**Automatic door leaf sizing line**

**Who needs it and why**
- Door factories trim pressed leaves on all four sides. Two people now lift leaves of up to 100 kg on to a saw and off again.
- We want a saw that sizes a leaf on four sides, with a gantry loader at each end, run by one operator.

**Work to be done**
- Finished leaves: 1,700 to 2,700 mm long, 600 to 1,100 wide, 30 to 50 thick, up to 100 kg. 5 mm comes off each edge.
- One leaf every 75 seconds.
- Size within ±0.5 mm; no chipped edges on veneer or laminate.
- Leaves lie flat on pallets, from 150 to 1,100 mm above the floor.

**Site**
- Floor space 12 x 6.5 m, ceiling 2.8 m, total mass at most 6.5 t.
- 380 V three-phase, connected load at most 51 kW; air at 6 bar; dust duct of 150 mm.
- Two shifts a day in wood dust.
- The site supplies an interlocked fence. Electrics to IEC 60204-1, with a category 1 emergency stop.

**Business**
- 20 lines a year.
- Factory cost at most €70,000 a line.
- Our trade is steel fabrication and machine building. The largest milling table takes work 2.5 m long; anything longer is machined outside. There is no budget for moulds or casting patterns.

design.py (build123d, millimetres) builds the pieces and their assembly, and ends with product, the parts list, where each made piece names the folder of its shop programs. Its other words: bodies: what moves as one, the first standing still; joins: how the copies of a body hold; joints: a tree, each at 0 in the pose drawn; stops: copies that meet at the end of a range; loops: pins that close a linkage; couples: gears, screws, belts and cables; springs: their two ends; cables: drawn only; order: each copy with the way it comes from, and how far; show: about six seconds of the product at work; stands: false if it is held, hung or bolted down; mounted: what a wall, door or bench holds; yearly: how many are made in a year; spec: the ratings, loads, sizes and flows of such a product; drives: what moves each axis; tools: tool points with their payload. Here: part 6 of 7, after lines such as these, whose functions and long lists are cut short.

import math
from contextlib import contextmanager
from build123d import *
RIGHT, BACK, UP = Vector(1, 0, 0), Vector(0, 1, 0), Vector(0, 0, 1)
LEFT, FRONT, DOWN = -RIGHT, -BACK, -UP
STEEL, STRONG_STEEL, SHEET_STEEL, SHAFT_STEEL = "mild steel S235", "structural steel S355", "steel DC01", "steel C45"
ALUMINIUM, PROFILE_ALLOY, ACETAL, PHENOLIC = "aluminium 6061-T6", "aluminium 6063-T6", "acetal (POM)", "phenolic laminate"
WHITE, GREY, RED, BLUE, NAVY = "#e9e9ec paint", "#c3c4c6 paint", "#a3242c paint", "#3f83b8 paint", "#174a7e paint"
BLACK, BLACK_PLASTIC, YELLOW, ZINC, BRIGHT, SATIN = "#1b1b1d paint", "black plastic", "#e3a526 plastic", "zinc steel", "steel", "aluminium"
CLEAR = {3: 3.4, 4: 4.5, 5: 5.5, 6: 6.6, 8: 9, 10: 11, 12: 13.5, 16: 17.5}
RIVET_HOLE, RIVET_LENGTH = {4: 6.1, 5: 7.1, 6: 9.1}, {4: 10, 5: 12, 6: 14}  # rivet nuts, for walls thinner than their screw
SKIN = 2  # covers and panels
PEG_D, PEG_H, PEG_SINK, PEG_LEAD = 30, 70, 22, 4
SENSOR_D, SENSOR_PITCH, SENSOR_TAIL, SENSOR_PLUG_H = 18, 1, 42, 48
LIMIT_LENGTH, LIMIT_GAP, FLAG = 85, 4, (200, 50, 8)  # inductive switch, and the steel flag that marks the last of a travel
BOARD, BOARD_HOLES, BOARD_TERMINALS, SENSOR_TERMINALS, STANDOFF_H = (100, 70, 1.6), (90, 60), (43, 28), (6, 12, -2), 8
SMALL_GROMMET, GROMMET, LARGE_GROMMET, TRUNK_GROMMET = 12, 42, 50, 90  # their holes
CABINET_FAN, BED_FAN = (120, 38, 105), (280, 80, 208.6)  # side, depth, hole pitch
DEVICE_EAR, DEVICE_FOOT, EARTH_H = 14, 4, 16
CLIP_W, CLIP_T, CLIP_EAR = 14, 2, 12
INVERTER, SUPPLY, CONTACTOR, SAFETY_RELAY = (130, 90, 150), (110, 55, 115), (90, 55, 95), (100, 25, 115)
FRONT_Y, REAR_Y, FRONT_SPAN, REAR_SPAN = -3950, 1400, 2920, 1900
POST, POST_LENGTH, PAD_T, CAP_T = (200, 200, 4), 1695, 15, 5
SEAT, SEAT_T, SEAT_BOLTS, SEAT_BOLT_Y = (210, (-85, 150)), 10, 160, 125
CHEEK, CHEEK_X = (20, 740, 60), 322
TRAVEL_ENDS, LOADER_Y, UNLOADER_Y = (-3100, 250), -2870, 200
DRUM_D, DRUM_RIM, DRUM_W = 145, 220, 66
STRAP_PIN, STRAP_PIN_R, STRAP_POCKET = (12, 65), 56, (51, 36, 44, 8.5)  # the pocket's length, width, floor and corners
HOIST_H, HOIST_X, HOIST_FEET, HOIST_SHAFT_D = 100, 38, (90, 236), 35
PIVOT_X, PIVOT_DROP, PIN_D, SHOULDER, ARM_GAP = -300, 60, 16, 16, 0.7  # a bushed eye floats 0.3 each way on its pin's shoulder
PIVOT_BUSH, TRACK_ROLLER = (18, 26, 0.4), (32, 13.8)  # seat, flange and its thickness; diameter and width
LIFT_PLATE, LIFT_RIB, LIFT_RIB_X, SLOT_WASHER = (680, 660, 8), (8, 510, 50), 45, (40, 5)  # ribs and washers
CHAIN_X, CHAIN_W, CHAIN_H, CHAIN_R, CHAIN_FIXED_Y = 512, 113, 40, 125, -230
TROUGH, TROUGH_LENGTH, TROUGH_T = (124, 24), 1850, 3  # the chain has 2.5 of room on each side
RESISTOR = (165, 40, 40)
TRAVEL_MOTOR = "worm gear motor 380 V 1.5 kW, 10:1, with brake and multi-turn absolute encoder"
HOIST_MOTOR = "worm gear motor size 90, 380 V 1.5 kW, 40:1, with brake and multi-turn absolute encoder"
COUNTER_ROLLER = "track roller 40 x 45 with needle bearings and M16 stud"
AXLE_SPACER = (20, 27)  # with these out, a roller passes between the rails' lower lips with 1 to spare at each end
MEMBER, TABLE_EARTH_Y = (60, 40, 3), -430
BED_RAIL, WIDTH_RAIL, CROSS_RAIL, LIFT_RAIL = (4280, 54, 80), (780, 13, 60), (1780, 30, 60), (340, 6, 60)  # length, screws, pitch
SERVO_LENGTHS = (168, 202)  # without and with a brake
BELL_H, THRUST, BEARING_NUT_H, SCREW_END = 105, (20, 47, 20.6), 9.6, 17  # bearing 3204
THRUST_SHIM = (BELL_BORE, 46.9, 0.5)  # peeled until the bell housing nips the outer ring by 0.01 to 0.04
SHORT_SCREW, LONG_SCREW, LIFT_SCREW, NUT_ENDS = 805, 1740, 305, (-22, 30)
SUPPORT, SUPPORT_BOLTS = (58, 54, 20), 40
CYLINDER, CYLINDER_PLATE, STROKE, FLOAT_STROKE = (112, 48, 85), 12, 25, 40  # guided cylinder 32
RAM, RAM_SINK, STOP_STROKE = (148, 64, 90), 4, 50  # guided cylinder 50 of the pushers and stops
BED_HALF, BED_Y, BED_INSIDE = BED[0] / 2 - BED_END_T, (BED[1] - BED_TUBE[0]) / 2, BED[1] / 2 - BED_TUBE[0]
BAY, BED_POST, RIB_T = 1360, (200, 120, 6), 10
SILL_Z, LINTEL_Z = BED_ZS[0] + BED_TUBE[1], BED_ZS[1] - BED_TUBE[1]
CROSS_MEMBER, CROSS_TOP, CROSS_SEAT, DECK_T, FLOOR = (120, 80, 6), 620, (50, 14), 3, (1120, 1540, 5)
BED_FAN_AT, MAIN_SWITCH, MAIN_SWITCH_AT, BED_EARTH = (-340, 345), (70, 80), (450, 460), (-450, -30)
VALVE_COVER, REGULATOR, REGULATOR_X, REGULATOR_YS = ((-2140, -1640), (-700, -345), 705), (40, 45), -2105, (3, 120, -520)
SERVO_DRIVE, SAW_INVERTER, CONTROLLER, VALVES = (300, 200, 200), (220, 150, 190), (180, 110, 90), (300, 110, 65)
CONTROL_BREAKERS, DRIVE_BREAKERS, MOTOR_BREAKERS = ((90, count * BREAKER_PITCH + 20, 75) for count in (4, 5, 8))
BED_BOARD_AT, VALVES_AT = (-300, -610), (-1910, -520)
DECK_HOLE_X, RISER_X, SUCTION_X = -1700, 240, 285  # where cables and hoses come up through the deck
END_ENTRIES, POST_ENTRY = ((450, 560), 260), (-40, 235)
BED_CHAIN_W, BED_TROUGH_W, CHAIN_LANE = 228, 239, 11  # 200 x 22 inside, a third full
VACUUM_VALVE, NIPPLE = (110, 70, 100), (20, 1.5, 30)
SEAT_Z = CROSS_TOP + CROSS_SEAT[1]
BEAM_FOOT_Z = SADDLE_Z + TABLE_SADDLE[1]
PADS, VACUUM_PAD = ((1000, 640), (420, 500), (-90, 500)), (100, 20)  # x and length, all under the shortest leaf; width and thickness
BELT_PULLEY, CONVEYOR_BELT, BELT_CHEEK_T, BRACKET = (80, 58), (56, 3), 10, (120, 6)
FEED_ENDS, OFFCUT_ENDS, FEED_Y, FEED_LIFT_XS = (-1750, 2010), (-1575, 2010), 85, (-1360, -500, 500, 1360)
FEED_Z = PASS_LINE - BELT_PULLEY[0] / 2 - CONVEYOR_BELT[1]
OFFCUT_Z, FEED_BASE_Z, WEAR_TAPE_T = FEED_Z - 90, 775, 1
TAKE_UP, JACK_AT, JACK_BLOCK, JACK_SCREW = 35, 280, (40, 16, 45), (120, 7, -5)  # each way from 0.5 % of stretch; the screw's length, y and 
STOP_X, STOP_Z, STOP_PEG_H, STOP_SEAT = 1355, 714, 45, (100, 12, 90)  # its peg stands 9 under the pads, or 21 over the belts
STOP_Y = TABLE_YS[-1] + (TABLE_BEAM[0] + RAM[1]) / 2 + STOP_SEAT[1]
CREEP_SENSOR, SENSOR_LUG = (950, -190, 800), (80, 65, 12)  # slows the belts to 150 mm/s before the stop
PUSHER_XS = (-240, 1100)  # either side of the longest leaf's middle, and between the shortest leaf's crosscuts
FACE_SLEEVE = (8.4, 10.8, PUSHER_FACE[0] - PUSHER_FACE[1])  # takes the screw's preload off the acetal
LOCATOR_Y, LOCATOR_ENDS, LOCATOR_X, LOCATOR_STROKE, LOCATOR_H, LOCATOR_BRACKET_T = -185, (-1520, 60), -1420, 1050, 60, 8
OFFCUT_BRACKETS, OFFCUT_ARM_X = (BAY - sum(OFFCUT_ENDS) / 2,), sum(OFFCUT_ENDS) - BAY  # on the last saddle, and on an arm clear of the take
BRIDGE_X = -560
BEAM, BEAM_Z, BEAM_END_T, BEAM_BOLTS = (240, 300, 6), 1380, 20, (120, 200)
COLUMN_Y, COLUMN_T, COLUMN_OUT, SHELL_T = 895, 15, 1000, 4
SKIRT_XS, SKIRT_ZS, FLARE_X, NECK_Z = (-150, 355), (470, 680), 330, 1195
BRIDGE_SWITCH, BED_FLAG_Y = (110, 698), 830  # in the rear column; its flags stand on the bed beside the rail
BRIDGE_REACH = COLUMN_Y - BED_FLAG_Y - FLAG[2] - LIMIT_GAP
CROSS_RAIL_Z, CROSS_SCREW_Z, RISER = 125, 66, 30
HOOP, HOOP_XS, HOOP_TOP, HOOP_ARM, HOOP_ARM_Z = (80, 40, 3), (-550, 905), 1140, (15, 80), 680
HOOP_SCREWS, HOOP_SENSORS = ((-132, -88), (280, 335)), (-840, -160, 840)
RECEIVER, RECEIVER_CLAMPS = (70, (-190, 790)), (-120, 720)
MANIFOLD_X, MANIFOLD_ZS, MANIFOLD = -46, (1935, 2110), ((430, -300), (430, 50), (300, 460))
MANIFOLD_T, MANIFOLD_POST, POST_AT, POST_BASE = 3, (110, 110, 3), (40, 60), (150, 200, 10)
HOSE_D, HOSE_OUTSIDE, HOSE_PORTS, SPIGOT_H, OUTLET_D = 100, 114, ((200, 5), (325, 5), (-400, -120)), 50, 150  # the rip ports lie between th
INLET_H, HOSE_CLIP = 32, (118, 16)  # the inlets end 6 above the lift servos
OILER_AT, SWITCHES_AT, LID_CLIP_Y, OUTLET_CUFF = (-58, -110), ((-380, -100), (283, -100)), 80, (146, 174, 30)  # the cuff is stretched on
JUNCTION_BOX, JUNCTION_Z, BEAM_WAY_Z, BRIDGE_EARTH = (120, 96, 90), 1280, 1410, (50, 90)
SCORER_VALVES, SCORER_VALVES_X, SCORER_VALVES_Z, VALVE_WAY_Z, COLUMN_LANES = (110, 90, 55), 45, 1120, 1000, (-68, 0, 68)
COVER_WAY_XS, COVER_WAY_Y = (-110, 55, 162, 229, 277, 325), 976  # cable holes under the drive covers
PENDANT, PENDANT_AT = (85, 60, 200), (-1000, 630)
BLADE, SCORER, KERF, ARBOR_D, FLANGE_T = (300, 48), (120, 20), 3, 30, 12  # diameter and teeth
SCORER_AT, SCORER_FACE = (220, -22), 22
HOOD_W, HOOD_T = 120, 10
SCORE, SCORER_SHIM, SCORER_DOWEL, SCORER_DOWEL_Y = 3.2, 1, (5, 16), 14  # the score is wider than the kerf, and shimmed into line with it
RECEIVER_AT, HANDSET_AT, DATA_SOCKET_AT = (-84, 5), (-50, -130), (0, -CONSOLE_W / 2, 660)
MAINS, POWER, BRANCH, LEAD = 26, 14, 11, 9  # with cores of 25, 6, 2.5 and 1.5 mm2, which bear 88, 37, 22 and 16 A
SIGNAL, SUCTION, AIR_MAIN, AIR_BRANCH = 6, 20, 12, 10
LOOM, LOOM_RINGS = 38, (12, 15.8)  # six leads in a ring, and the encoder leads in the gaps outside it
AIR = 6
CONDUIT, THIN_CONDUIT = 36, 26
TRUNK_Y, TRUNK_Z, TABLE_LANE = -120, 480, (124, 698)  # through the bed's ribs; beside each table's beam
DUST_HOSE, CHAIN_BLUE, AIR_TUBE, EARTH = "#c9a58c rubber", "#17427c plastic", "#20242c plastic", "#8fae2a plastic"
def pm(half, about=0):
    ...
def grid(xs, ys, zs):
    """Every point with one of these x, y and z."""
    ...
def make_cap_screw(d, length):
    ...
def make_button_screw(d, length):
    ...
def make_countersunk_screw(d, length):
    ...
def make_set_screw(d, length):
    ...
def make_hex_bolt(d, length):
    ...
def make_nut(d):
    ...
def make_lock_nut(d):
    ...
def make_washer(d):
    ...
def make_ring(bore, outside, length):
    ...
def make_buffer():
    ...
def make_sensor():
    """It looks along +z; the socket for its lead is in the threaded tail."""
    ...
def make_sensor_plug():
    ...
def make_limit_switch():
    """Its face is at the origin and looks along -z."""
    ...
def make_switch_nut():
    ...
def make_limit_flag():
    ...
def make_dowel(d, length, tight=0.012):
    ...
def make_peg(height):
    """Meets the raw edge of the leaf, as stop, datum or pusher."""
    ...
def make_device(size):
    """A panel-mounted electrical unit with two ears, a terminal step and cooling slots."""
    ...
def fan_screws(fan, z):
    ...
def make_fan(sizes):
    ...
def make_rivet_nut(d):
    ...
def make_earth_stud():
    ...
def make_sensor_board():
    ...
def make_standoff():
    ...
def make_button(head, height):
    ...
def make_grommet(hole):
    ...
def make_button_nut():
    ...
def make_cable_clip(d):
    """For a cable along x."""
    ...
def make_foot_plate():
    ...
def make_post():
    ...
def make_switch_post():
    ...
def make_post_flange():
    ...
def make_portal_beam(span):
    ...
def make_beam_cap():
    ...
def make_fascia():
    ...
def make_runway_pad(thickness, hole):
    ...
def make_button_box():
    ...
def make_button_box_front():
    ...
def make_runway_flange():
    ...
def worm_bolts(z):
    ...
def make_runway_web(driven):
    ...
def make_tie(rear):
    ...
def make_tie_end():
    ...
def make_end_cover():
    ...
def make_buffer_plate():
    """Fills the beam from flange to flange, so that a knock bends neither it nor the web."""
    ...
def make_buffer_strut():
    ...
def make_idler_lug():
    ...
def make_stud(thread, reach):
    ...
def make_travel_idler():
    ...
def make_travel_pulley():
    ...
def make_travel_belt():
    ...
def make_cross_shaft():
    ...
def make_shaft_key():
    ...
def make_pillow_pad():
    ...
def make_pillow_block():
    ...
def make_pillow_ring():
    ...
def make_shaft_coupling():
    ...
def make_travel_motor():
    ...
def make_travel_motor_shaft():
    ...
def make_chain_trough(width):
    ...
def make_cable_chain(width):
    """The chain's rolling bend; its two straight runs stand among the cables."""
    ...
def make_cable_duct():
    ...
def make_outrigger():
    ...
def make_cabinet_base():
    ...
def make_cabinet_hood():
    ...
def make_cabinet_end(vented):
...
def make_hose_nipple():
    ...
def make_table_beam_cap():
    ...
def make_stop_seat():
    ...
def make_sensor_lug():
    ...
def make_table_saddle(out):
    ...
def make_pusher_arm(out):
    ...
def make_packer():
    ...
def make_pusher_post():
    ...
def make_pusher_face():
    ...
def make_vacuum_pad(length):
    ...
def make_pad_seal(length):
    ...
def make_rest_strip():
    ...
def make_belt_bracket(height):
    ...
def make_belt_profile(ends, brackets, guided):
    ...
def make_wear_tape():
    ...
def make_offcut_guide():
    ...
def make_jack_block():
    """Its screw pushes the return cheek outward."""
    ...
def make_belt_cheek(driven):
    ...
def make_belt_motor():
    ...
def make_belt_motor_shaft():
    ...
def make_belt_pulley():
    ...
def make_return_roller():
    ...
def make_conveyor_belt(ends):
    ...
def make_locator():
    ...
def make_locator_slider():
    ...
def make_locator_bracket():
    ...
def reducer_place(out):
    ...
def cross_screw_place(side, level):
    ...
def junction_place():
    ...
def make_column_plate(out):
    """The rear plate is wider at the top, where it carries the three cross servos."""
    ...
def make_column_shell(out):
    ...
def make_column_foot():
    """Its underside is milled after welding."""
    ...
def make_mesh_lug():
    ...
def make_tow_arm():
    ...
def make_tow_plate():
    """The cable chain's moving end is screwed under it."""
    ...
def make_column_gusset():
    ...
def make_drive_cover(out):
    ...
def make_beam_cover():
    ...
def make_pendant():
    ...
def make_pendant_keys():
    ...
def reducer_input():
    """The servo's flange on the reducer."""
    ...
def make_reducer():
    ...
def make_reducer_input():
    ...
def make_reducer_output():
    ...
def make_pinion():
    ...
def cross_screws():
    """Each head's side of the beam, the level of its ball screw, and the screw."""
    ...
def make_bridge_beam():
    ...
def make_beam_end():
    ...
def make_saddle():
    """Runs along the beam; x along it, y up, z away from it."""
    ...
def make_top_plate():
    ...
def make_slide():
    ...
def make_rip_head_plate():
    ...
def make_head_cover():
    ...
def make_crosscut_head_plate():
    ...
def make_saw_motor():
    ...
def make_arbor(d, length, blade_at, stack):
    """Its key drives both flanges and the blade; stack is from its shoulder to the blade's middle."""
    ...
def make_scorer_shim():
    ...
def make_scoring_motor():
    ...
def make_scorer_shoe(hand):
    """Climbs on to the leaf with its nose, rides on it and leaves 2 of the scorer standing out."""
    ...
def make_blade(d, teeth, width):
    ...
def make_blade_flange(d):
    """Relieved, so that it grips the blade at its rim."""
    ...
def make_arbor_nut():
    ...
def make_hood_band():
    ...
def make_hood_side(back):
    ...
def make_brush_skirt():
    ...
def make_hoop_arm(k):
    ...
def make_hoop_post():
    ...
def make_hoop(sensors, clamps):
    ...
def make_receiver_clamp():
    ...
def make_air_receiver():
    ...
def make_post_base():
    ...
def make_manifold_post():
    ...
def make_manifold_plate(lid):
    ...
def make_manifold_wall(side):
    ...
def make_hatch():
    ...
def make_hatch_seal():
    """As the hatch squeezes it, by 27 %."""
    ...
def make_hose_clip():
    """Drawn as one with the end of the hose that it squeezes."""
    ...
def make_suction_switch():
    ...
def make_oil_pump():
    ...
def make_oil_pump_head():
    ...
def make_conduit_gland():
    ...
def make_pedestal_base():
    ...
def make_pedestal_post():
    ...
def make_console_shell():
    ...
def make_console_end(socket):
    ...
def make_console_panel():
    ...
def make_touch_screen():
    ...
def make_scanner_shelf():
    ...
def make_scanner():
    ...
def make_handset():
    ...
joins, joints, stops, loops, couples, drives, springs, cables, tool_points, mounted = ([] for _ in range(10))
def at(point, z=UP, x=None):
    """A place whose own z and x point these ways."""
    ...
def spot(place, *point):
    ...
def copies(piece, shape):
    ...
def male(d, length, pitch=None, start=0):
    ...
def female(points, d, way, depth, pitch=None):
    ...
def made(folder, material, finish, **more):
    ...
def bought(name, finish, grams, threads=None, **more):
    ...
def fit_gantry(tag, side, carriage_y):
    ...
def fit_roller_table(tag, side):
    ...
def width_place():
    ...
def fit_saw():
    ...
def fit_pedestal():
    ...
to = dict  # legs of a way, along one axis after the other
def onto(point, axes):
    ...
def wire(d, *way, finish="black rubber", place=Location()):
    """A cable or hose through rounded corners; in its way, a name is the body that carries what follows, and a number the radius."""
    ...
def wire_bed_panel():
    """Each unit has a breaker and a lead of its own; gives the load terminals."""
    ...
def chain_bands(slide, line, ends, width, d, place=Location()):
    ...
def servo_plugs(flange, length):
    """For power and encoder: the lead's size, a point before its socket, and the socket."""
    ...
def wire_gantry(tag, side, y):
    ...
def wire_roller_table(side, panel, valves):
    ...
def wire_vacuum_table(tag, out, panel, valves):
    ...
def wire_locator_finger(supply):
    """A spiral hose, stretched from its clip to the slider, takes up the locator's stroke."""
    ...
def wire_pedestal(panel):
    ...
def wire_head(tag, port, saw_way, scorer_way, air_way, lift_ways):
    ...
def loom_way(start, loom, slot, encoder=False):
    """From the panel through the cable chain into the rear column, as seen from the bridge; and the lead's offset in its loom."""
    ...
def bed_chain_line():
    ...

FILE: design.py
def wire_bridge(panel, air):
    """Motor and encoder leads run uncut from drive to motor, each in its own lane; only the 24 V leads end in the junction box."""
    bridge = Pos(BRIDGE_X, 0, 0)
    lay = lambda d, *way, **more: wire(d, "bridge", *way, place=bridge, **more)
    (low, high), wall = pm(JUNCTION_BOX[0] / 2, JUNCTION_Z), COLUMN_Y + COLUMN_T
    chain_bands("bridge", *bed_chain_line(), BED_CHAIN_W, 16)

    def into_beam(source, loom, slot, encoder=False):
        way, offset = loom_way([source], loom, slot, encoder)
        x, z = math.copysign(LOOM / 2, COLUMN_LANES[loom]) + offset.X, BEAM_WAY_Z + offset.Z
        return [*way, to(z=high), (x, COVER_WAY_Y + offset.Z, z), to(y=COLUMN_Y - 100)]

    # Left loom: saws and scorers. Middle loom: control, earth, air and cross servos. Right loom: lifts, bridge servos and sensors.
    valve_y, valve_z = COLUMN_Y - 40, SCORER_VALVES_Z - SCORER_VALVES[0] / 2 + 18
    from_valves = lambda x: ["bridge", (SCORER_VALVES_X + x, valve_y, valve_z), to(z=VALVE_WAY_Z, y=wall + 30)]
    past_box = [to(z=NECK_Z - 80), (-62, wall + 30, NECK_Z), to(z=high + 10), (0, wall + 30, BEAM_WAY_Z + 28), to(y=COLUMN_Y - 100)]
    for k, ((tag, (side, level, _, _)), port) in enumerate(zip(cross_screws().items(), HOSE_PORTS)):
        lift_ways = [into_beam(panel["Servo drive"][1], 2, k, encoder) for encoder in (False, True)]
        wire_head(tag, port, into_beam(panel["Saw inverter"][k], 0, 2 * k), into_beam(panel["Inverter"][side < 0], 0, 2 * k + 1), [*from_valves(AIR * k), *past_box], lift_ways)
        for encoder, (d, before, socket) in enumerate(servo_plugs(cross_screw_place(side, level) * at((0, 0, BELL_H), DOWN), SERVO_LENGTHS[0])):
            way, offset = loom_way([panel["Servo drive"][side > 0]], 1, k, encoder)
            wire(d, *way, to(z=NECK_Z + 10, y=wall + 320 + offset.Z), (before.X, wall + 320 + offset.Z, before.Z), before, socket, place=bridge)
    for encoder, (d, _, socket) in enumerate(servo_plugs(reducer_place(-1) * reducer_input(), SERVO_LENGTHS[1])):
        down_column = [to(y=-COVER_WAY_Y, z=NECK_Z - 60), (COVER_WAY_XS[3 + encoder], -COVER_WAY_Y, SKIRT_ZS[1] + 20)]
        wire(d, *into_beam(panel["Servo drive"][0], 2, 3, encoder), *down_column, 80, to(z=SKIRT_ZS[0] - COVER_WAY_XS[3 + encoder] + socket.X, x=socket.X), socket, place=bridge)
    for encoder, (d, before, socket) in enumerate(servo_plugs(reducer_place(1) * reducer_input(), SERVO_LENGTHS[1])):
        wire(d, *loom_way([panel["Servo drive"][0]], 2, 4, encoder)[0][:-2], 0, (COVER_WAY_XS[3], COVER_WAY_Y, before.Z + 50), before + UP * 50, socket, place=bridge)
    wire(LEAD, *loom_way([panel["Controller"][0]], 1, 3)[0], to(z=low), place=bridge)
    wire(LEAD, *loom_way([panel["Earth stud"]], 1, 4)[0], to(z=low), finish=EARTH, place=bridge)
    wire(AIR_BRANCH, *loom_way(air, 1, 5)[0][:-2], 0, (SCORER_VALVES_X - 10, COVER_WAY_Y, VALVE_WAY_Z), to(y=valve_y, z=valve_z), finish=AIR_TUBE, place=bridge)
    for source in (panel["Safety relay"][0], *panel["Sensor board"][8:]):  # the cores of one multicore lead
        wire(LEAD, *loom_way([source], 2, 5)[0], (30, COVER_WAY_Y, low - 40), to(z=low), place=bridge)
    lay(SIGNAL, *(spot(junction_place(), BRIDGE_EARTH[0], y, z) for y, z in ((JUNCTION_BOX[1] / 2, 45), (BRIDGE_EARTH[1], 45), (BRIDGE_EARTH[1], EARTH_H))), finish=EARTH)
    lay(SIGNAL, *from_valves(-2), to(z=low))
    tail = COLUMN_Y + LIMIT_LENGTH - BRIDGE_REACH
    lay(SIGNAL, (35, tail + 30, low), to(z=NECK_Z - 60), (BRIDGE_SWITCH[0], tail + 30, BRIDGE_SWITCH[1]), to(y=tail))

    front_way = [(0, wall + 55, high), to(z=BEAM_WAY_Z - 28, y=COLUMN_Y - 100), to(y=-COVER_WAY_Y, z=NECK_Z - 60), (COVER_WAY_XS[3], -COVER_WAY_Y, SKIRT_ZS[1] + 20)]
    lay(SIGNAL, *front_way, to(z=SKIRT_ZS[0] + 20, y=-COVER_WAY_Y - 50, x=COVER_WAY_XS[0]), to(y=-COVER_WAY_Y), 45, to(z=SKIRT_ZS[0] - 80),
        (SKIRT_XS[0] - PENDANT[0] / 2, PENDANT_AT[0], SKIRT_ZS[0] - 80), to(z=PENDANT_AT[1] - PENDANT[2] / 2))
    plug_z = HOOP_TOP - HOOP[1] + SENSOR_TAIL + SENSOR_PLUG_H
    for k, (inner, outer) in enumerate(((-80, SKIRT_XS[0] + 12), (280, SKIRT_XS[1] - 12))):
        up_hoop = [(20, wall + 30, low), to(z=NECK_Z - 60), (inner, wall + 30, SKIRT_ZS[1] - 10), to(x=outer, z=HOOP_ARM_Z + 50, y=COLUMN_Y - 8), to(x=HOOP_XS[k], z=HOOP_TOP - 68)]
        beside = HOOP_XS[k] - math.copysign(HOOP[0] / 2 + 6, HOOP_XS[k])
        for y in HOOP_SENSORS[:1 + 2 * k]:
            lay(SIGNAL, *up_hoop, to(x=beside, y=y, z=plug_z + 25), to(x=HOOP_XS[k], z=plug_z))
        if k == 0:
            lay(AIR, *from_valves(-14), *up_hoop[2:], to(x=HOOP_XS[0] + RECEIVER_AT[0], z=HOOP_TOP + RECEIVER_AT[1], y=RECEIVER[1][1]), finish=AIR_TUBE)
    top, (floor, lid) = BEAM_Z + BEAM[1] / 2, MANIFOLD_ZS
    along_top = [(-5, wall + 20, high), to(z=top + 20, y=POST_AT[1] + 120)]
    lay(SIGNAL, *along_top, (OILER_AT[0], 0, top + 40), to(z=top + 280, y=OILER_AT[1] + 50))
    left, right = (Vector(*p, lid + 50) for p in SWITCHES_AT)
    lay(12, *along_top, (110, POST_AT[1] + 80, floor - 8), (MANIFOLD_X + MANIFOLD[0][0] + 35, 60, floor - 8), to(z=right.Z, y=right.Y), to(x=right.X + 20))
    lay(POWER, right + LEFT * 20, *grid(pm(-50, MANIFOLD_X), LID_CLIP_Y, lid + CLIP_T + POWER / 2), left + RIGHT * 20)


def wire_saw():
    panel = wire_bed_panel()
    port = Vector(VALVES_AT[0] + VALVES[0] / 2 - 18, VALVES_AT[1], CROSS_TOP + DECK_T + VALVES[2] - 15)
    valves, servo, trunk = [port, to(x=DECK_HOLE_X)], panel["Servo drive"][0], to(z=TRUNK_Z, y=TRUNK_Y, x=RISER_X)
    panel["Earth stud"] = Vector(BED_EARTH[0] - BAY, BED_EARTH[1], SILL_Z + FLOOR[2] + EARTH_H)
    switch = Vector(MAIN_SWITCH[1] - BED_HALF, *MAIN_SWITCH_AT)
    duct = lambda y, z: [(-BED_HALF - 120, END_ENTRIES[0][0] + y, 0), to(z=END_ENTRIES[1] + z, x=240 - BED_HALF)]
    wire(MAINS, *duct(15, 20), onto(switch, "zx"))
    wire(LEAD, *duct(15, 20), to(y=BED_EARTH[1]), onto(panel["Earth stud"], "xz"), finish=EARTH)
    for breaker, y in zip(panel["Control breakers"][2:], (-28, -14)):  # to the two gantries
        wire(BRANCH, *duct(y, 15), to(z=TRUNK_Z), onto(breaker, "yxz"))
    wire(SIGNAL, *duct(-5, -25), to(z=TRUNK_Z), onto(panel["Controller"][0], "yxz"))
    wire(LEAD, *duct(-20, -15), to(z=TRUNK_Z), onto(panel["Safety relay"][0], "yxz"))
    wire(AIR_MAIN, *duct(15, -20), to(z=TRUNK_Z, y=port.Y, x=DECK_HOLE_X), onto(port, "zx"), finish=AIR_TUBE)
    for seat, y in zip(regulator_seats(), (port.Y - 48, port.Y + 40, port.Y + 48)):
        wire(AIR, (seat.X, seat.Y + math.copysign(REGULATOR[0] / 2, y - seat.Y), port.Z), to(y=y, x=VALVES_AT[0] - VALVES[0] / 2), finish=AIR_TUBE)
    for end in (-1, 1):
        wire(LEAD, panel["Control breakers"][1], trunk if end > 0 else to(z=TRUNK_Z), to(y=BED_FAN_AT[0] - 110, x=end * (BED_HALF - BED_FAN[1])))
    wire(LEAD, panel["Controller"][0], to(z=TRUNK_Z), (DECK_HOLE_X, port.Y, TRUNK_Z), onto(port, "zx"))
    wire(LEAD, servo, to(z=TRUNK_Z), (DECK_HOLE_X, port.Y, TRUNK_Z), to(z=SEAT_Z + 22, x=LOCATOR_ENDS[0] - 80, y=LOCATOR_Y - 30))
    for d, before, socket in servo_plugs(width_place() * at((0, 0, BELL_H), DOWN), SERVO_LENGTHS[0]):
        wire(d, servo, to(z=TRUNK_Z, y=TRUNK_Y), onto(before, "xyz"), socket)
    wire(AIR, *valves, trunk, to(y=STOP_Y, z=STOP_Z + 15, x=STOP_X - RAM[0] / 2), finish=AIR_TUBE)
    wire(SIGNAL, panel["Controller"][0], trunk, to(y=CREEP_SENSOR[1], z=STOP_Z, x=CREEP_SENSOR[0]), to(z=CREEP_SENSOR[2] - SENSOR_TAIL))
    wire_locator_finger([*valves, trunk])
    for side, tag in ((-1, "front"), (1, "rear")):
        wire_vacuum_table(tag, side, panel, valves)
        wire_roller_table(side, panel, valves)
    wire_pedestal(panel)
    wire_bridge(panel, [port, Vector(DECK_HOLE_X, port.Y, port.Z)])


if __name__ == "__main__":
    fit_saw()
    fit_pedestal()
    fit_roller_table("infeed", -1)
    fit_roller_table("outfeed", 1)
    fit_gantry("loader", -1, LOADER_Y)
    fit_gantry("unloader", 1, UNLOADER_Y)
    wire_saw()
    wire_gantry("loader", -1, LOADER_Y)
    wire_gantry("unloader", 1, UNLOADER_Y)
    assembly = Compound(children=[
        *copies("Buffer", make_buffer()),  # Buffer
        *copies("Sensor", make_sensor()),  # Sensor
        *copies("Sensor plug", make_sensor_plug()),  # Sensor plug
        *copies("Limit switch", make_limit_switch()),  # Limit switch
        *copies("Switch nut", make_switch_nut()),  # Switch nut
        *copies("Limit flag", make_limit_flag()),  # Limit flag
        *copies("Peg", make_peg(PEG_H)),  # Peg
        *copies("Stop peg", make_peg(STOP_PEG_H)),  # Stop peg
        *copies("Inverter", make_device(INVERTER)),  # Inverter
        *copies("Braking resistor", make_device(RESISTOR)),  # Braking resistor
        *copies("Power supply", make_device(SUPPLY)),  # Power supply
        *copies("Contactor", make_device(CONTACTOR)),  # Contactor
        *copies("Control breakers", make_device(CONTROL_BREAKERS)),  # Control breakers
        *copies("Drive breakers", make_device(DRIVE_BREAKERS)),  # Drive breakers
        *copies("Motor breakers", make_device(MOTOR_BREAKERS)),  # Motor breakers
        *copies("Motor starter", make_device(CONTACTOR)),  # Motor starter
        *copies("Safety relay", make_device(SAFETY_RELAY)),  # Safety relay
        *copies("Cabinet fan", make_fan(CABINET_FAN)),  # Cabinet fan
        *copies("Bed fan", make_fan(BED_FAN)),  # Bed fan
        *copies("Rivet nut M4", make_rivet_nut(4)),  # Rivet nut M4
        *copies("Rivet nut M5", make_rivet_nut(5)),  # Rivet nut M5
        *copies("Rivet nut M6", make_rivet_nut(6)),  # Rivet nut M6
        *copies("Earth stud", make_earth_stud()),  # Earth stud
        *copies("Sensor board", make_sensor_board()),  # Sensor board
        *copies("Standoff", make_standoff()),  # Standoff
        *copies("Stop button", make_button(40, 32)),  # Stop button
        *copies("Start button", make_button(28, 14)),  # Start button
        *copies("Small grommet", make_grommet(SMALL_GROMMET)),  # Small grommet
        *copies("Grommet", make_grommet(GROMMET)),  # Grommet
        *copies("Large grommet", make_grommet(LARGE_GROMMET)),  # Large grommet
        *copies("Trunk grommet", make_grommet(TRUNK_GROMMET)),  # Trunk grommet
        *copies("Button nut", make_button_nut()),  # Button nut
        *copies("Conduit clip", make_cable_clip(THIN_CONDUIT)),  # Conduit clip
        *copies("Cable clip", make_cable_clip(POWER)),  # Cable clip
        *copies("Foot plate", make_foot_plate()),  # Foot plate
        *copies("Post", make_post()),  # Post
        *copies("Switch post", make_switch_post()),  # Switch post
        *copies("Post flange", make_post_flange()),  # Post flange
        *copies("Front beam", make_portal_beam(FRONT_SPAN)),  # Front beam
        *copies("Rear beam", make_portal_beam(REAR_SPAN)),  # Rear beam
        *copies("Beam cap", make_beam_cap()),  # Beam cap
        *copies("Fascia", make_fascia()),  # Fascia
        *copies("Runway shoe", make_runway_pad(PAD_T, 12)),  # Runway shoe
        *copies("Runway seat", make_runway_pad(SEAT_T, CLEAR[12] + 1.5)),  # Runway seat
        *copies("Button box", make_button_box()),  # Button box
        *copies("Button box front", make_button_box_front()),  # Button box front
        *copies("Runway flange", make_runway_flange()),  # Runway flange
        *copies("Runway web", make_runway_web(False)),  # Runway web
        *copies("Drive web", make_runway_web(True)),  # Drive web
        *copies("Front tie", make_tie(False)),  # Front tie
        *copies("Rear tie", make_tie(True)),  # Rear tie
        *copies("Tie end", make_tie_end()),  # Tie end
        *copies("End cover", make_end_cover()),  # End cover
        *copies("Buffer plate", make_buffer_plate()),  # Buffer plate
        *copies("Buffer strut", make_buffer_strut()),  # Buffer strut
        *copies("Idler lug", make_idler_lug()),  # Idler lug
        *copies("Idler stud", make_stud(30, 36)),  # Idler stud
        *copies("Wheel stud", make_stud(CHEEK[0], 46)),  # Wheel stud
        *copies("Travel idler", make_travel_idler()),  # Travel idler
        *copies("Travel pulley", make_travel_pulley()),  # Travel pulley
        *copies("Travel belt", make_travel_belt()),  # Travel belt
        *copies("Cross shaft", make_cross_shaft()),  # Cross shaft
        *copies("Shaft key", make_shaft_key()),  # Shaft key
        *copies("Pillow pad", make_pillow_pad()),  # Pillow pad
        *copies("Pillow block", make_pillow_block()),  # Pillow block
        *copies("Pillow ring", make_pillow_ring()),  # Pillow ring
        *copies("Shaft coupling", make_shaft_coupling()),  # Shaft coupling
        *copies("Travel motor", make_travel_motor()),  # Travel motor
        *copies("Travel motor shaft", make_travel_motor_shaft()),  # Travel motor shaft
        *copies("Chain trough", make_chain_trough(TROUGH[0])),  # Chain trough
        *copies("Cable chain", make_cable_chain(CHAIN_W)),  # Cable chain
        *copies("Cable duct", make_cable_duct()),  # Cable duct
        *copies("Outrigger", make_outrigger()),  # Outrigger
        *copies("Cabinet base", make_cabinet_base()),  # Cabinet base
        *copies("Cabinet hood", make_cabinet_hood()),  # Cabinet hood
        *copies("Cabinet end", make_cabinet_end(False)),  # Cabinet end
        *copies("Cabinet back", make_cabinet_end(True)),  # Cabinet back
        *copies("Signal lamp", make_signal_lamp()),  # Signal lamp
        *copies("Carriage plate", make_carriage_plate()),  # Carriage plate
        *copies("Carriage cheek", make_carriage_cheek(False)),  # Carriage cheek
        *copies("Switch cheek", make_carriage_cheek(True)),  # Switch cheek
        *copies("Wheel", make_wheel()),  # Wheel
        *copies("Counter lug", make_counter_lug()),  # Counter lug
        *copies("Counter stud", make_stud(20, 46)),  # Counter stud
        *copies("Counter roller", make_counter_roller()),  # Counter roller
        *copies("Belt seat", make_belt_seat()),  # Belt seat
        *copies("Belt clamp", make_belt_clamp()),  # Belt clamp
        *copies("Chain mast", make_chain_mast()),  # Chain mast
        *copies("Chain arm", make_chain_arm()),  # Chain arm
        *copies("Hoist motor", make_hoist_motor()),  # Hoist motor
        *copies("Hoist shaft", make_hoist_shaft()),  # Hoist shaft
        *copies("Hoist drum", make_hoist_drum()),  # Hoist drum
        *copies("Strap pin", make_dowel(*STRAP_PIN, tight=0.08)),  # Strap pin
        *copies("End washer", make_ring(CLEAR[10], 50, 5)),  # End washer
        *copies("Inner arm", make_scissor_arm(12)),  # Inner arm
        *copies("Outer arm", make_scissor_arm(PIVOT_BUSH[0])),  # Outer arm
        *copies("Inner rung", make_rung(0)),  # Inner rung
        *copies("Outer rung", make_rung(1)),  # Outer rung
        *copies("Pivot lug", make_pivot_lug()),  # Pivot lug
        *copies("Slot track", make_slot_track()),  # Slot track
        *copies("Shoulder screw", make_shoulder_screw()),  # Shoulder screw
        *copies("Pivot bush", make_pivot_bush()),  # Pivot bush
        *copies("Track roller", make_ring(PIN_D, *TRACK_ROLLER)),  # Track roller
        *copies("Lift plate", make_lift_plate()),  # Lift plate
        *copies("Lift rib", make_lift_rib()),  # Lift rib
        *copies("Strap eye", make_strap_eye()),  # Strap eye
        *copies("Vacuum tank", make_vacuum_tank()),  # Vacuum tank
        *copies("Gripper rail", make_gripper_rail()),  # Gripper rail
        *copies("Gripper end", make_gripper_end()),  # Gripper end
        *copies("Slot washer", make_ring(CLEAR[8], *SLOT_WASHER)),  # Slot washer
        *copies("Stem bush", make_stem_bush()),  # Stem bush
        *copies("Stop bush", make_stop_bush()),  # Stop bush
        *copies("Stem", make_stem()),  # Stem
        *copies("Stem spring", make_stem_spring()),  # Stem spring
        *copies("Sponge bar", make_sponge_bar()),  # Sponge bar
        *copies("Bar cap", make_bar_cap()),  # Bar cap
        *copies("Sponge", make_sponge()),  # Sponge
        *copies("Side rail", make_side_rail()),  # Side rail
        *copies("Leg foot", make_leg_foot()),  # Leg foot
        *copies("Leg head", make_leg_head()),  # Leg head
        *copies("Leg plate", make_leg_plate()),  # Leg plate
        *copies("Leg edge", make_leg_edge()),  # Leg edge
        *copies("Stretcher", make_stretcher()),  # Stretcher
        *copies("Levelling foot", make_levelling_foot()),  # Levelling foot
        *copies("Aligner member", make_member(aligner_screws(MEMBER[1] / 2), RIVET_HOLE[6], 10)),  # Aligner member
        *copies("Sensor member", make_member(table_sensors(0), SENSOR_D)),  # Sensor member
        *copies("Motor member", make_motor_member()),  # Motor member
        *copies("Member end", make_member_end()),  # Member end
        *copies("Chain idler lug", make_chain_idler_lug()),  # Chain idler lug
        *copies("Chain idler stud", make_stud(26, 28)),  # Chain idler stud
        *copies("Chain idler", make_chain_idler()),  # Chain idler
        *copies("Roller tube", make_roller_tube()),  # Roller tube
        *copies("Roller axle", make_roller_axle()),  # Roller axle
        *copies("Axle spacer", make_ring(10, *AXLE_SPACER)),  # Axle spacer
        *copies("Roller cap", make_roller_cap(False)),  # Roller cap
        *copies("Sprocket cap", make_roller_cap(True)),  # Sprocket cap
        *copies("Roller race", make_roller_race()),  # Roller race
        *copies("Roller chain", make_roller_chain()),  # Roller chain
        *copies("Drive sprocket", make_drive_sprocket()),  # Drive sprocket
        *copies("Roller motor", make_roller_motor()),  # Roller motor
        *copies("Roller motor shaft", make_roller_motor_shaft()),  # Roller motor shaft
        *copies("Aligner", make_aligner()),  # Aligner
        *copies("Aligner slider", make_aligner_slider()),  # Aligner slider
        *copies("Bed rail", make_rail(35, BED_RAIL)),  # Bed rail
        *copies("Width rail", make_rail(25, WIDTH_RAIL)),  # Width rail
        *copies("Cross rail", make_rail(25, CROSS_RAIL)),  # Cross rail
        *copies("Lift rail", make_rail(25, LIFT_RAIL)),  # Lift rail
        *copies("Bed block", make_guide_block(35)),  # Bed block
        *copies("Guide block", make_guide_block(25)),  # Guide block
        *copies("Servo", make_servo(SERVO_LENGTHS[0])),  # Servo
        *copies("Brake servo", make_servo(SERVO_LENGTHS[1])),  # Brake servo
        *copies("Servo rotor", make_servo_rotor()),  # Servo rotor
        *copies("Brake servo rotor", make_servo_rotor()),  # Brake servo rotor
        *copies("Bell housing", make_bell_housing()),  # Bell housing
        *copies("Thrust shim", make_ring(*THRUST_SHIM)),  # Thrust shim
        *copies("Thrust outer ring", make_outer_ring(*THRUST)),  # Thrust outer ring
        *copies("Thrust inner ring", make_inner_ring(*THRUST)),  # Thrust inner ring
        *copies("Bearing nut", make_bearing_nut()),  # Bearing nut
        *copies("Servo coupling", make_servo_coupling()),  # Servo coupling
        *copies("Short screw", make_ball_screw(SHORT_SCREW, SUPPORT[2])),  # Short screw
        *copies("Long screw", make_ball_screw(LONG_SCREW, SUPPORT[2])),  # Long screw
        *copies("Lift screw", make_ball_screw(LIFT_SCREW, 2)),  # Lift screw
        *copies("Ball nut", make_ball_nut()),  # Ball nut
        *copies("Steep nut", make_ball_nut()),  # Steep nut
        *copies("Lift nut", make_ball_nut()),  # Lift nut
        *copies("Stop collar", make_stop_collar()),  # Stop collar
        *copies("Nut bracket", make_nut_bracket()),  # Nut bracket
        *copies("Screw support", make_screw_support()),  # Screw support
        *copies("Support ring", make_inner_ring(15, 35, SUPPORT[2])),  # Support ring
        *copies("Cylinder", make_cylinder(STROKE)),  # Cylinder
        *copies("Float cylinder", make_cylinder(FLOAT_STROKE)),  # Float cylinder
        *copies("Cylinder rod", make_cylinder_rod()),  # Cylinder rod
        *copies("Float cylinder rod", make_cylinder_rod()),  # Float cylinder rod
        *copies("Pusher cylinder", make_ram(STROKE)),  # Pusher cylinder
        *copies("Pusher cylinder rod", make_ram_rod()),  # Pusher cylinder rod
        *copies("Stop cylinder", make_ram(STOP_STROKE)),  # Stop cylinder
        *copies("Stop cylinder rod", make_ram_rod()),  # Stop cylinder rod
        *copies("Bed beam", make_bed_beam(False)),  # Bed beam
        *copies("Upper bed beam", make_bed_beam(True)),  # Upper bed beam
        *copies("Bed post", make_bed_post(False)),  # Bed post
        *copies("Entry post", make_bed_post(True)),  # Entry post
        *copies("Bed end", make_bed_end(1)),  # Bed end
        *copies("Switch end", make_bed_end(-1)),  # Switch end
        *copies("Main switch", make_main_switch()),  # Main switch
        *copies("Main handle", make_main_handle()),  # Main handle
        *copies("Bed rib", make_bed_rib(False)),  # Bed rib
        *copies("Bay wall", make_bed_rib(True)),  # Bay wall
        *copies("Trough spacer", make_trough_spacer()),  # Trough spacer
        *copies("Bed trough", make_chain_trough(BED_TROUGH_W)),  # Bed trough
        *copies("Bridge cable chain", make_cable_chain(BED_CHAIN_W)),  # Bridge cable chain
        *copies("Bed foot", make_bed_foot()),  # Bed foot
        *copies("Foot pad", make_foot_pad()),  # Foot pad
        *copies("Cross member", make_cross_member()),  # Cross member
        *copies("Cross seat", make_cross_seat()),  # Cross seat
        *copies("Rail seat", make_rail_seat()),  # Rail seat
        *copies("Seat grout", make_seat_grout()),  # Seat grout
        *copies("Rack seat", make_rack_seat()),  # Rack seat
        *copies("Rack", make_rack()),  # Rack
        *copies("Bed panel", make_bed_panel()),  # Bed panel
        *copies("Post strip", make_post_strip(False)),  # Post strip
        *copies("Entry strip", make_post_strip(True)),  # Entry strip
        *copies("Control floor", make_control_floor()),  # Control floor
        *copies("Floor strip", make_floor_strip()),  # Floor strip
        *copies("Outlet filter", make_outlet_filter()),  # Outlet filter
        *copies("Pump floor", make_pump_floor()),  # Pump floor
        *copies("Vacuum pump", make_vacuum_pump()),  # Vacuum pump
        *copies("Servo drive", make_device(SERVO_DRIVE)),  # Servo drive
        *copies("Saw inverter", make_device(SAW_INVERTER)),  # Saw inverter
        *copies("Vacuum valve", make_device(VACUUM_VALVE)),  # Vacuum valve
        *copies("Controller", make_device(CONTROLLER)),  # Controller
        *copies("Valve manifold", make_device(VALVES)),  # Valve manifold
        *copies("Valve deck", make_deck(-BED_HALF, -BAY - 30)),  # Valve deck
        *copies("Left deck", make_deck(30 - BAY, -30)),  # Left deck

        *copies("Screw deck", make_deck(30, BAY - 30)),  # Screw deck
        *copies("Right deck", make_deck(BAY + 30, BED_HALF)),  # Right deck
        *copies("Valve cover", make_valve_cover()),  # Valve cover
        *copies("Regulator", make_regulator()),  # Regulator
        *copies("Width motor plate", make_width_motor_plate()),  # Width motor plate
        *copies("Support shelf", make_support_shelf()),  # Support shelf
        *copies("Width arm", make_width_arm()),  # Width arm
        *copies("Front table beam", make_table_beam(-1)),  # Front table beam
        *copies("Rear table beam", make_table_beam(1)),  # Rear table beam
        *copies("Hose nipple", make_hose_nipple()),  # Hose nipple
        *copies("Table beam cap", make_table_beam_cap()),  # Table beam cap
        *copies("Stop seat", make_stop_seat()),  # Stop seat
        *copies("Sensor lug", make_sensor_lug()),  # Sensor lug
        *copies("Front table saddle", make_table_saddle(-1)),  # Front table saddle
        *copies("Rear table saddle", make_table_saddle(1)),  # Rear table saddle
        *copies("Front pusher arm", make_pusher_arm(-1)),  # Front pusher arm
        *copies("Rear pusher arm", make_pusher_arm(1)),  # Rear pusher arm
        *copies("Packer", make_packer()),  # Packer
        *copies("Pusher post", make_pusher_post()),  # Pusher post
        *copies("Pusher face", make_pusher_face()),  # Pusher face
        *copies("Face sleeve", make_ring(*FACE_SLEEVE)),  # Face sleeve
        *copies("Long pad", make_vacuum_pad(PADS[0][1])),  # Long pad
        *copies("Short pad", make_vacuum_pad(PADS[1][1])),  # Short pad
        *copies("Long seal", make_pad_seal(PADS[0][1])),  # Long seal
        *copies("Short seal", make_pad_seal(PADS[1][1])),  # Short seal
        *copies("Rest strip", make_rest_strip()),  # Rest strip
        *copies("Feed bracket", make_belt_bracket(FEED_Z - FEED_BASE_Z)),  # Feed bracket
        *copies("Offcut bracket", make_belt_bracket(OFFCUT_Z - BEAM_FOOT_Z)),  # Offcut bracket
        *copies("Feed profile", make_belt_profile(FEED_ENDS, FEED_LIFT_XS[2:], False)),  # Feed profile
        *copies("Offcut profile", make_belt_profile(OFFCUT_ENDS, OFFCUT_BRACKETS, True)),  # Offcut profile
        *copies("Wear tape", make_wear_tape()),  # Wear tape
        *copies("Offcut guide", make_offcut_guide()),  # Offcut guide
        *copies("Jack block", make_jack_block()),  # Jack block
        *copies("Jack screw", make_cap_screw(8, JACK_SCREW[0])),  # Jack screw
        *copies("Drive cheek", make_belt_cheek(True)),  # Drive cheek
        *copies("Return cheek", make_belt_cheek(False)),  # Return cheek
        *copies("Belt motor", make_belt_motor()),  # Belt motor
        *copies("Belt motor shaft", make_belt_motor_shaft()),  # Belt motor shaft
        *copies("Belt pulley", make_belt_pulley()),  # Belt pulley
        *copies("Return stud", make_stud(BELT_CHEEK_T, 50)),  # Return stud
        *copies("Return roller", make_return_roller()),  # Return roller
        *copies("Feed belt", make_conveyor_belt(FEED_ENDS)),  # Feed belt
        *copies("Offcut belt", make_conveyor_belt(OFFCUT_ENDS)),  # Offcut belt
        *copies("Locator", make_locator()),  # Locator
        *copies("Locator slider", make_locator_slider()),  # Locator slider
        *copies("Locator bracket", make_locator_bracket()),  # Locator bracket
        *copies("Junction box", make_device(JUNCTION_BOX)),  # Junction box
        *copies("Scorer valves", make_device(SCORER_VALVES)),  # Scorer valves
        *copies("Front column plate", make_column_plate(-1)),  # Front column plate
        *copies("Rear column plate", make_column_plate(1)),  # Rear column plate
        *copies("Front column shell", make_column_shell(-1)),  # Front column shell
        *copies("Rear column shell", make_column_shell(1)),  # Rear column shell
        *copies("Column foot", make_column_foot()),  # Column foot
        *copies("Mesh lug", make_mesh_lug()),  # Mesh lug
        *copies("Tow arm", make_tow_arm()),  # Tow arm
        *copies("Tow plate", make_tow_plate()),  # Tow plate
        *copies("Column gusset", make_column_gusset()),  # Column gusset
        *copies("Front drive cover", make_drive_cover(-1)),  # Front drive cover
        *copies("Rear drive cover", make_drive_cover(1)),  # Rear drive cover
        *copies("Beam cover", make_beam_cover()),  # Beam cover
        *copies("Pendant", make_pendant()),  # Pendant
        *copies("Pendant keys", make_pendant_keys()),  # Pendant keys
        *copies("Reducer", make_reducer()),  # Reducer
        *copies("Reducer input", make_reducer_input()),  # Reducer input
        *copies("Reducer output", make_reducer_output()),  # Reducer output
        *copies("Pinion", make_pinion()),  # Pinion
        *copies("Bridge beam", make_bridge_beam()),  # Bridge beam
        *copies("Beam end", make_beam_end()),  # Beam end
        *copies("Rail riser", make_seat(RISER - 4, RISER, CROSS_RAIL, 6)),  # Rail riser
        *copies("Saddle", make_saddle()),  # Saddle
        *copies("Top plate", make_top_plate()),  # Top plate
        *copies("Slide", make_slide()),  # Slide
        *copies("Rip head plate", make_rip_head_plate()),  # Rip head plate
        *copies("Head cover", make_head_cover()),  # Head cover
        *copies("Crosscut head plate", make_crosscut_head_plate()),  # Crosscut head plate
        *copies("Saw motor", make_saw_motor()),  # Saw motor
        *copies("Left-hand saw motor", make_saw_motor()),  # Left-hand saw motor
        *copies("Saw arbor", make_arbor(70, 260, HOOD_W / 2, KERF / 2 + FLANGE_T)),  # Saw arbor
        *copies("Left-hand saw arbor", make_arbor(70, 260, HOOD_W / 2, KERF / 2 + FLANGE_T)),  # Left-hand saw arbor
        *copies("Scoring arbor", make_arbor(52, 190, SCORER_FACE, SCORE / 2 + FLANGE_T + SCORER_SHIM)),  # Scoring arbor
        *copies("Left-hand scoring arbor", make_arbor(52, 190, SCORER_FACE, SCORE / 2 + FLANGE_T + SCORER_SHIM)),  # Left-hand scoring arbor
        *copies("Scoring motor", make_scoring_motor()),  # Scoring motor
        *copies("Left-hand scoring motor", make_scoring_motor()),  # Left-hand scoring motor
        *copies("Scorer shoe", make_scorer_shoe(1)),  # Scorer shoe
        *copies("Front scorer shoe", make_scorer_shoe(-1)),  # Front scorer shoe
        *copies("Scorer shim", make_scorer_shim()),  # Scorer shim
        *copies("Scorer dowel", make_dowel(*SCORER_DOWEL)),  # Scorer dowel
        *copies("Saw blade", make_blade(*BLADE, KERF)),  # Saw blade
        *copies("Scoring blade", make_blade(*SCORER, SCORE)),  # Scoring blade
        *copies("Saw flange", make_blade_flange(100)),  # Saw flange
        *copies("Scoring flange", make_blade_flange(68)),  # Scoring flange
        *copies("Arbor nut", make_arbor_nut()),  # Arbor nut
        *copies("Left-hand arbor nut", make_arbor_nut()),  # Left-hand arbor nut
        *copies("Hood band", make_hood_band()),  # Hood band
        *copies("Hood back", make_hood_side(True)),  # Hood back
        *copies("Hood lid", make_hood_side(False)),  # Hood lid
        *copies("Brush skirt", make_brush_skirt()),  # Brush skirt
        *copies("Hose spigot", make_ring(HOSE_D - 2 * SKIN, HOSE_D, SPIGOT_H)),  # Hose spigot
        *copies("Left hoop arm", make_hoop_arm(0)),  # Left hoop arm
        *copies("Right hoop arm", make_hoop_arm(1)),  # Right hoop arm
        *copies("Hoop post", make_hoop_post()),  # Hoop post
        *copies("Left hoop", make_hoop(HOOP_SENSORS[:1], RECEIVER_CLAMPS)),  # Left hoop
        *copies("Right hoop", make_hoop(HOOP_SENSORS, ())),  # Right hoop
        *copies("Receiver clamp", make_receiver_clamp()),  # Receiver clamp
        *copies("Air receiver", make_air_receiver()),  # Air receiver
        *copies("Post base", make_post_base()),  # Post base
        *copies("Manifold post", make_manifold_post()),  # Manifold post
        *copies("Manifold floor", make_manifold_plate(False)),  # Manifold floor
        *copies("Manifold lid", make_manifold_plate(True)),  # Manifold lid
        *copies("Right manifold wall", make_manifold_wall(1)),  # Right manifold wall
        *copies("Left manifold wall", make_manifold_wall(-1)),  # Left manifold wall
        *copies("Inlet spigot", make_ring(HOSE_D - 2 * SKIN, HOSE_D, INLET_H)),  # Inlet spigot
        *copies("Hose clip", make_hose_clip()),  # Hose clip
        *copies("Outlet", make_ring(OUTLET_D - 2 * SKIN, OUTLET_D, SPIGOT_H)),  # Outlet
        *copies("Outlet cuff", make_ring(*OUTLET_CUFF)),  # Outlet cuff
        *copies("Hatch", make_hatch()),  # Hatch
        *copies("Hatch seal", make_hatch_seal()),  # Hatch seal
        *copies("Suction switch", make_suction_switch()),  # Suction switch
        *copies("Oil pump", make_oil_pump()),  # Oil pump
        *copies("Oil pump head", make_oil_pump_head()),  # Oil pump head
        *copies("Conduit gland", make_conduit_gland()),  # Conduit gland
        *copies("Pedestal base", make_pedestal_base()),  # Pedestal base
        *copies("Pedestal post", make_pedestal_post()),  # Pedestal post
        *copies("Console shell", make_console_shell()),  # Console shell
        *copies("Console end", make_console_end(False)),  # Console end
        *copies("Socket end", make_console_end(True)),  # Socket end
        *copies("Data socket", make_button(44, 20)),  # Data socket
        *copies("Console panel", make_console_panel()),  # Console panel
        *copies("Touch screen", make_touch_screen()),  # Touch screen
        *copies("Scanner shelf", make_scanner_shelf()),  # Scanner shelf
        *copies("Scanner", make_scanner()),  # Scanner
        *copies("Handset", make_handset()),  # Handset
        *copies("Bolt M8x30", make_hex_bolt(8, 30)),  # Bolt M8x30
        *copies("Bolt M12x20", make_hex_bolt(12, 20)),  # Bolt M12x20
        *copies("Bolt M12x25", make_hex_bolt(12, 25)),  # Bolt M12x25
        *copies("Bolt M16x50", make_hex_bolt(16, 50)),  # Bolt M16x50
        *copies("Button screw M4x10", make_button_screw(4, 10)),  # Button screw M4x10
        *copies("Button screw M4x16", make_button_screw(4, 16)),  # Button screw M4x16
        *copies("Button screw M4x20", make_button_screw(4, 20)),  # Button screw M4x20
        *copies("Button screw M5x10", make_button_screw(5, 10)),  # Button screw M5x10
        *copies("Button screw M5x16", make_button_screw(5, 16)),  # Button screw M5x16
        *copies("Button screw M6x10", make_button_screw(6, 10)),  # Button screw M6x10
        *copies("Button screw M8x40", make_button_screw(8, 40)),  # Button screw M8x40
        *copies("Countersunk screw M8x25", make_countersunk_screw(8, 25)),  # Countersunk screw M8x25
        *copies("Lock nut M12", make_lock_nut(12)),  # Lock nut M12
        *copies("Nut M8", make_nut(8)),  # Nut M8
        *copies("Nut M16", make_nut(16)),  # Nut M16
        *copies("Screw M3x6", make_cap_screw(3, 6)),  # Screw M3x6
        *copies("Screw M5x12", make_cap_screw(5, 12)),  # Screw M5x12
        *copies("Screw M5x16", make_cap_screw(5, 16)),  # Screw M5x16
        *copies("Screw M5x40", make_cap_screw(5, 40)),  # Screw M5x40
        *copies("Screw M6x12", make_cap_screw(6, 12)),  # Screw M6x12
        *copies("Screw M6x16", make_cap_screw(6, 16)),  # Screw M6x16
        *copies("Screw M6x20", make_cap_screw(6, 20)),  # Screw M6x20
        *copies("Screw M6x25", make_cap_screw(6, 25)),  # Screw M6x25
        *copies("Screw M6x30", make_cap_screw(6, 30)),  # Screw M6x30
        *copies("Screw M6x50", make_cap_screw(6, 50)),  # Screw M6x50
        *copies("Screw M6x55", make_cap_screw(6, 55)),  # Screw M6x55
        *copies("Screw M6x65", make_cap_screw(6, 65)),  # Screw M6x65
        *copies("Screw M6x80", make_cap_screw(6, 80)),  # Screw M6x80
        *copies("Screw M8x12", make_cap_screw(8, 12)),  # Screw M8x12
        *copies("Screw M8x16", make_cap_screw(8, 16)),  # Screw M8x16
        *copies("Screw M8x20", make_cap_screw(8, 20)),  # Screw M8x20
        *copies("Screw M8x25", make_cap_screw(8, 25)),  # Screw M8x25
        *copies("Screw M8x30", make_cap_screw(8, 30)),  # Screw M8x30
        *copies("Screw M8x35", make_cap_screw(8, 35)),  # Screw M8x35
        *copies("Screw M8x40", make_cap_screw(8, 40)),  # Screw M8x40
        *copies("Screw M8x45", make_cap_screw(8, 45)),  # Screw M8x45
        *copies("Screw M8x70", make_cap_screw(8, 70)),  # Screw M8x70
        *copies("Screw M8x80", make_cap_screw(8, 80)),  # Screw M8x80
        *copies("Screw M8x130", make_cap_screw(8, 130)),  # Screw M8x130
        *copies("Screw M8x140", make_cap_screw(8, 140)),  # Screw M8x140
        *copies("Screw M10x25", make_cap_screw(10, 25)),  # Screw M10x25
        *copies("Screw M10x30", make_cap_screw(10, 30)),  # Screw M10x30
        *copies("Screw M10x35", make_cap_screw(10, 35)),  # Screw M10x35
        *copies("Screw M10x40", make_cap_screw(10, 40)),  # Screw M10x40
        *copies("Screw M10x60", make_cap_screw(10, 60)),  # Screw M10x60
        *copies("Screw M10x70", make_cap_screw(10, 70)),  # Screw M10x70
        *copies("Screw M12x35", make_cap_screw(12, 35)),  # Screw M12x35
        *copies("Set screw M5x6", make_set_screw(5, 6)),  # Set screw M5x6
        *copies("Set screw M6x16", make_set_screw(6, 16)),  # Set screw M6x16
        *copies("Set screw M8x10", make_set_screw(8, 10)),  # Set screw M8x10
        *copies("Set screw M8x12", make_set_screw(8, 12)),  # Set screw M8x12
        *copies("Washer M6", make_washer(6)),  # Washer M6
        *copies("Washer M8", make_washer(8)),  # Washer M8
        *copies("Washer M10", make_washer(10)),  # Washer M10
        *copies("Washer M12", make_washer(12)),  # Washer M12
    ])


PUSHERS = tuple(f"side pusher {k + 1}" for k in range(len(PUSHER_XS)))
FRONT_PUSHERS = tuple(f"front {pusher}" for pusher in PUSHERS)


def spin(kinds, degrees):
    """Every joint whose name ends in one of these words, at this value."""
    return {each["name"]: degrees for each in joints if each["name"].endswith(kinds)}


product = {
    "name": "Door leaf sizing line with gantry loaders",
    "yearly": 20,
    "pieces": {
        "Buffer": bought("rubber buffer 40 x 30 with M8 stud", "black rubber", 60, male(8, 8), material="rubber NR"),
        "Sensor": bought("photoelectric sensor M18, 24 V", BLACK_PLASTIC, 70, male(SENSOR_D, SENSOR_TAIL, SENSOR_PITCH) + female(grid(0, 0, -SENSOR_TAIL), 12, UP, 10, 1)),
        "Sensor plug": bought("keyed M12 cable plug with boot", BLACK_PLASTIC, 30, male(12, 8, 1)),
        "Limit switch": bought("inductive safety proximity sensor M18, 24 V, range 8", "brass", 90, male(SENSOR_D, LIMIT_LENGTH, SENSOR_PITCH, LIMIT_LENGTH)),
        "Switch nut": bought("thin lock nut M18 x 1", "brass", 8, female(grid(0, 0, 4), SENSOR_D, DOWN, 4, SENSOR_PITCH)),
        "Limit flag": made("limit_flag", STEEL, WHITE),
        "Peg": made("peg", SHAFT_STEEL, "blackened steel"),
        "Stop peg": made("stop_peg", SHAFT_STEEL, "blackened steel"),
        "Inverter": bought("frequency inverter 380 V 2.2 kW with heat sink, fan, braking chopper, brake output and safe torque off", "dark grey plastic", 1500),
        "Braking resistor": bought("enclosed braking resistor 250 ohm with thermal switch, for a 2.2 kW drive", SATIN, 450),
        "Power supply": bought("power supply 380 V to 24 V 240 W with fuse", SATIN, 900),
        "Contactor": bought("contactor 380 V 95 A with mirror contact, 24 V coil", "light grey plastic", 850),
        "Control breakers": bought("100 A busbar with three-pole circuit breakers 380 V, 2 x 6 A and 2 x 16 A", "light grey plastic", 1700),
        "Drive breakers": bought("100 A busbar with three-pole circuit breakers 380 V, 2 x 32 A and 3 x 20 A", "light grey plastic", 2100),
        "Motor breakers": bought("100 A busbar with three-pole circuit breakers 380 V, 6 x 10 A and 2 x 16 A", "light grey plastic", 3300),
        "Motor starter": bought("contactor 380 V with motor-protective breaker 10 A, 24 V coil", "light grey plastic", 650),
        "Safety relay": bought("dual-channel safety relay 24 V with speed monitor and delayed contacts", YELLOW, 250),
        "Cabinet fan": bought("axial fan 120 x 38, 24 V 6 W", BLACK_PLASTIC, 300, female(fan_screws(CABINET_FAN, 0), 4, UP, 12)),
        "Bed fan": bought("axial fan 280 x 80 with filter mat, 380 V 130 W", BLACK, 4200, female(fan_screws(BED_FAN, 0), 4, UP, 12)),
        "Rivet nut M4": bought("flush knurled rivet nut M4", ZINC, 1, female(grid(0, 0, 0), 4, DOWN, RIVET_LENGTH[4])),
        "Rivet nut M5": bought("flush knurled rivet nut M5", ZINC, 2, female(grid(0, 0, 0), 5, DOWN, RIVET_LENGTH[5])),
        "Rivet nut M6": bought("flush knurled rivet nut M6", ZINC, 3, female(grid(0, 0, 0), 6, DOWN, RIVET_LENGTH[6])),
        "Earth stud": bought("earth stud M5 with toothed washer and nut", "brass", 8, male(5, 5)),
        "Sensor board": made("sensor_board", "FR4", "green plastic"),
        "Standoff": bought("hexagon standoff M3 x 8, male-female", "brass", 2, male(3, 4) + female(grid(0, 0, STANDOFF_H), 3, DOWN, 6)),
        "Stop button": bought("emergency stop button 22 mm, two NC contacts", "red plastic", 70, male(22, 25, 1.5)),
        "Start button": bought("push button 22 mm, one NO contact", "green plastic", 40, male(22, 25, 1.5)),
        "Small grommet": bought("push-in cable grommet 12", "black rubber", 1, material="rubber"),
        "Grommet": bought("push-in cable grommet 42", "black rubber", 5, material="rubber"),
        "Large grommet": bought("push-in cable grommet 50", "black rubber", 6, material="rubber"),
        "Trunk grommet": bought("push-in cable grommet 90", "black rubber", 15, material="rubber"),
        "Button nut": bought("ring nut M22 x 1.5 for a panel button", BLACK_PLASTIC, 3, female(grid(0, 0, 6), 22, DOWN, 6, 1.5)),
        "Conduit clip": bought("P-clip for conduit 26", ZINC, 18),
        "Cable clip": bought("nylon P-clip for cable 14", BLACK_PLASTIC, 2),
        "Foot plate": made("foot_plate", STEEL, WHITE),
        "Post": made("post", STEEL, WHITE),
        "Switch post": made("switch_post", STEEL, WHITE),
        "Post flange": made("post_flange", STEEL, WHITE),
        "Front beam": made("front_beam", STEEL, WHITE),
        "Rear beam": made("rear_beam", STEEL, WHITE),
        "Beam cap": made("beam_cap", STEEL, WHITE),
        "Fascia": made("fascia", SHEET_STEEL, WHITE),
        "Runway shoe": made("runway_shoe", STEEL, WHITE),
        "Runway seat": made("runway_seat", STEEL, WHITE),
        "Button box": bought("push-button station 24 V with key switch, start and emergency stop", WHITE, 1800),
        "Button box front": bought("push-button station 24 V with key switch, start and emergency stop", "#707276 plastic", 300),
        "Runway flange": made("runway_flange", STEEL, WHITE),
        "Runway web": made("runway_web", STEEL, WHITE),
        "Drive web": made("drive_web", STEEL, WHITE),
        "Front tie": made("front_tie", STEEL, WHITE),
        "Rear tie": made("rear_tie", STEEL, WHITE),
        "Tie end": made("tie_end", STEEL, WHITE),
        "End cover": made("end_cover", SHEET_STEEL, BLUE),
        "Buffer plate": made("buffer_plate", STEEL, WHITE),
        "Buffer strut": made("buffer_strut", STEEL, WHITE),
        "Idler lug": made("idler_lug", STEEL, WHITE),
        "Idler stud": bought("toothed belt idler 100 x 32 with ball bearings and M16 stud", BRIGHT, 250, male(16, 30)),
        "Wheel stud": bought("flanged polyurethane wheel 80 with ball bearings and M16 stud", BRIGHT, 280, male(16, CHEEK[0])),
        "Travel idler": bought("toothed belt idler 100 x 32 with ball bearings and M16 stud", SATIN, 700),
        "Travel pulley": bought("toothed pulley HTD 8M, 40 teeth, bore 40 with keyway", "blackened steel", 1900, female(grid(-32, 0, 44), 8, RIGHT, 12)),
        "Travel belt": bought("toothed belt HTD 8M x 30, steel-corded polyurethane", "white plastic", 2300, material="TPU"),
        "Cross shaft": made("cross_shaft", SHAFT_STEEL, "blackened steel"),
        "Shaft key": bought("parallel key DIN 6885 A 12 x 8 x 40", BRIGHT, 28),
        "Pillow pad": made("pillow_pad", STEEL, WHITE),
        "Pillow block": bought("pillow block bearing UCP206, bore 30", BLACK, 900),
        "Pillow ring": bought("pillow block bearing UCP206, bore 30", BRIGHT, 250, female(grid(-22, 0, 17), 5, RIGHT, 7)),
        "Shaft coupling": bought("slit clamp coupling 25 to 30", "blackened steel", 700),
        "Travel motor": bought(TRAVEL_MOTOR, "#2a6ea6 paint", 24000, female(worm_bolts(0), 8, DOWN, 16)),
        "Travel motor shaft": bought(TRAVEL_MOTOR, BRIGHT, 2500),
        "Chain trough": made("chain_trough", SHEET_STEEL, WHITE),
        "Cable chain": bought("cable chain 40 x 113, radius 125", "#17427c plastic", 1100, material="PA6-GF30"),
        "Cable duct": made("cable_duct", STEEL, WHITE),
        "Outrigger": made("outrigger", STEEL, WHITE),
        "Cabinet base": made("cabinet_base", SHEET_STEEL, WHITE),
        "Cabinet hood": made("cabinet_hood", SHEET_STEEL, WHITE),
        "Cabinet end": made("cabinet_end", SHEET_STEEL, WHITE),
        "Cabinet back": made("cabinet_back", SHEET_STEEL, WHITE),
        "Signal lamp": bought("LED signal lamp 24 V 2 W, 22 mm mounting", "#cfe3d4 plastic", 150, male(22, 25, 1.5)),
        "Carriage plate": made("carriage_plate", STEEL, RED),
        "Carriage cheek": made("carriage_cheek", STEEL, RED),
        "Switch cheek": made("switch_cheek", STEEL, RED),
        "Wheel": bought("flanged polyurethane wheel 80 with ball bearings and M16 stud", YELLOW, 750),
        "Counter lug": made("counter_lug", STEEL, RED),
        "Counter stud": bought(COUNTER_ROLLER, BRIGHT, 250, male(16, 20)),
        "Counter roller": bought(COUNTER_ROLLER, BRIGHT, 240),
        "Belt seat": made("belt_seat", ALUMINIUM, SATIN),
        "Belt clamp": bought("toothed clamp plate for a belt HTD 8M x 30", SATIN, 320),
        "Chain mast": made("chain_mast", STEEL, WHITE),
        "Chain arm": made("chain_arm", STEEL, WHITE),
        "Hoist motor": bought(HOIST_MOTOR, NAVY, 30000),
        "Hoist shaft": bought(HOIST_MOTOR, BRIGHT, 2800, female(grid(0, 0, HOIST_X + DRUM_W / 2 - 1), 10, DOWN, 24)),
        "Hoist drum": made("hoist_drum", SHAFT_STEEL, BLACK),
        "Strap pin": bought("coiled spring pin 12 x 65, heavy duty", BRIGHT, 38),
        "End washer": made("end_washer", STEEL, ZINC),
        "Inner arm": made("inner_arm", STRONG_STEEL, RED),
        "Outer arm": made("outer_arm", STRONG_STEEL, RED),
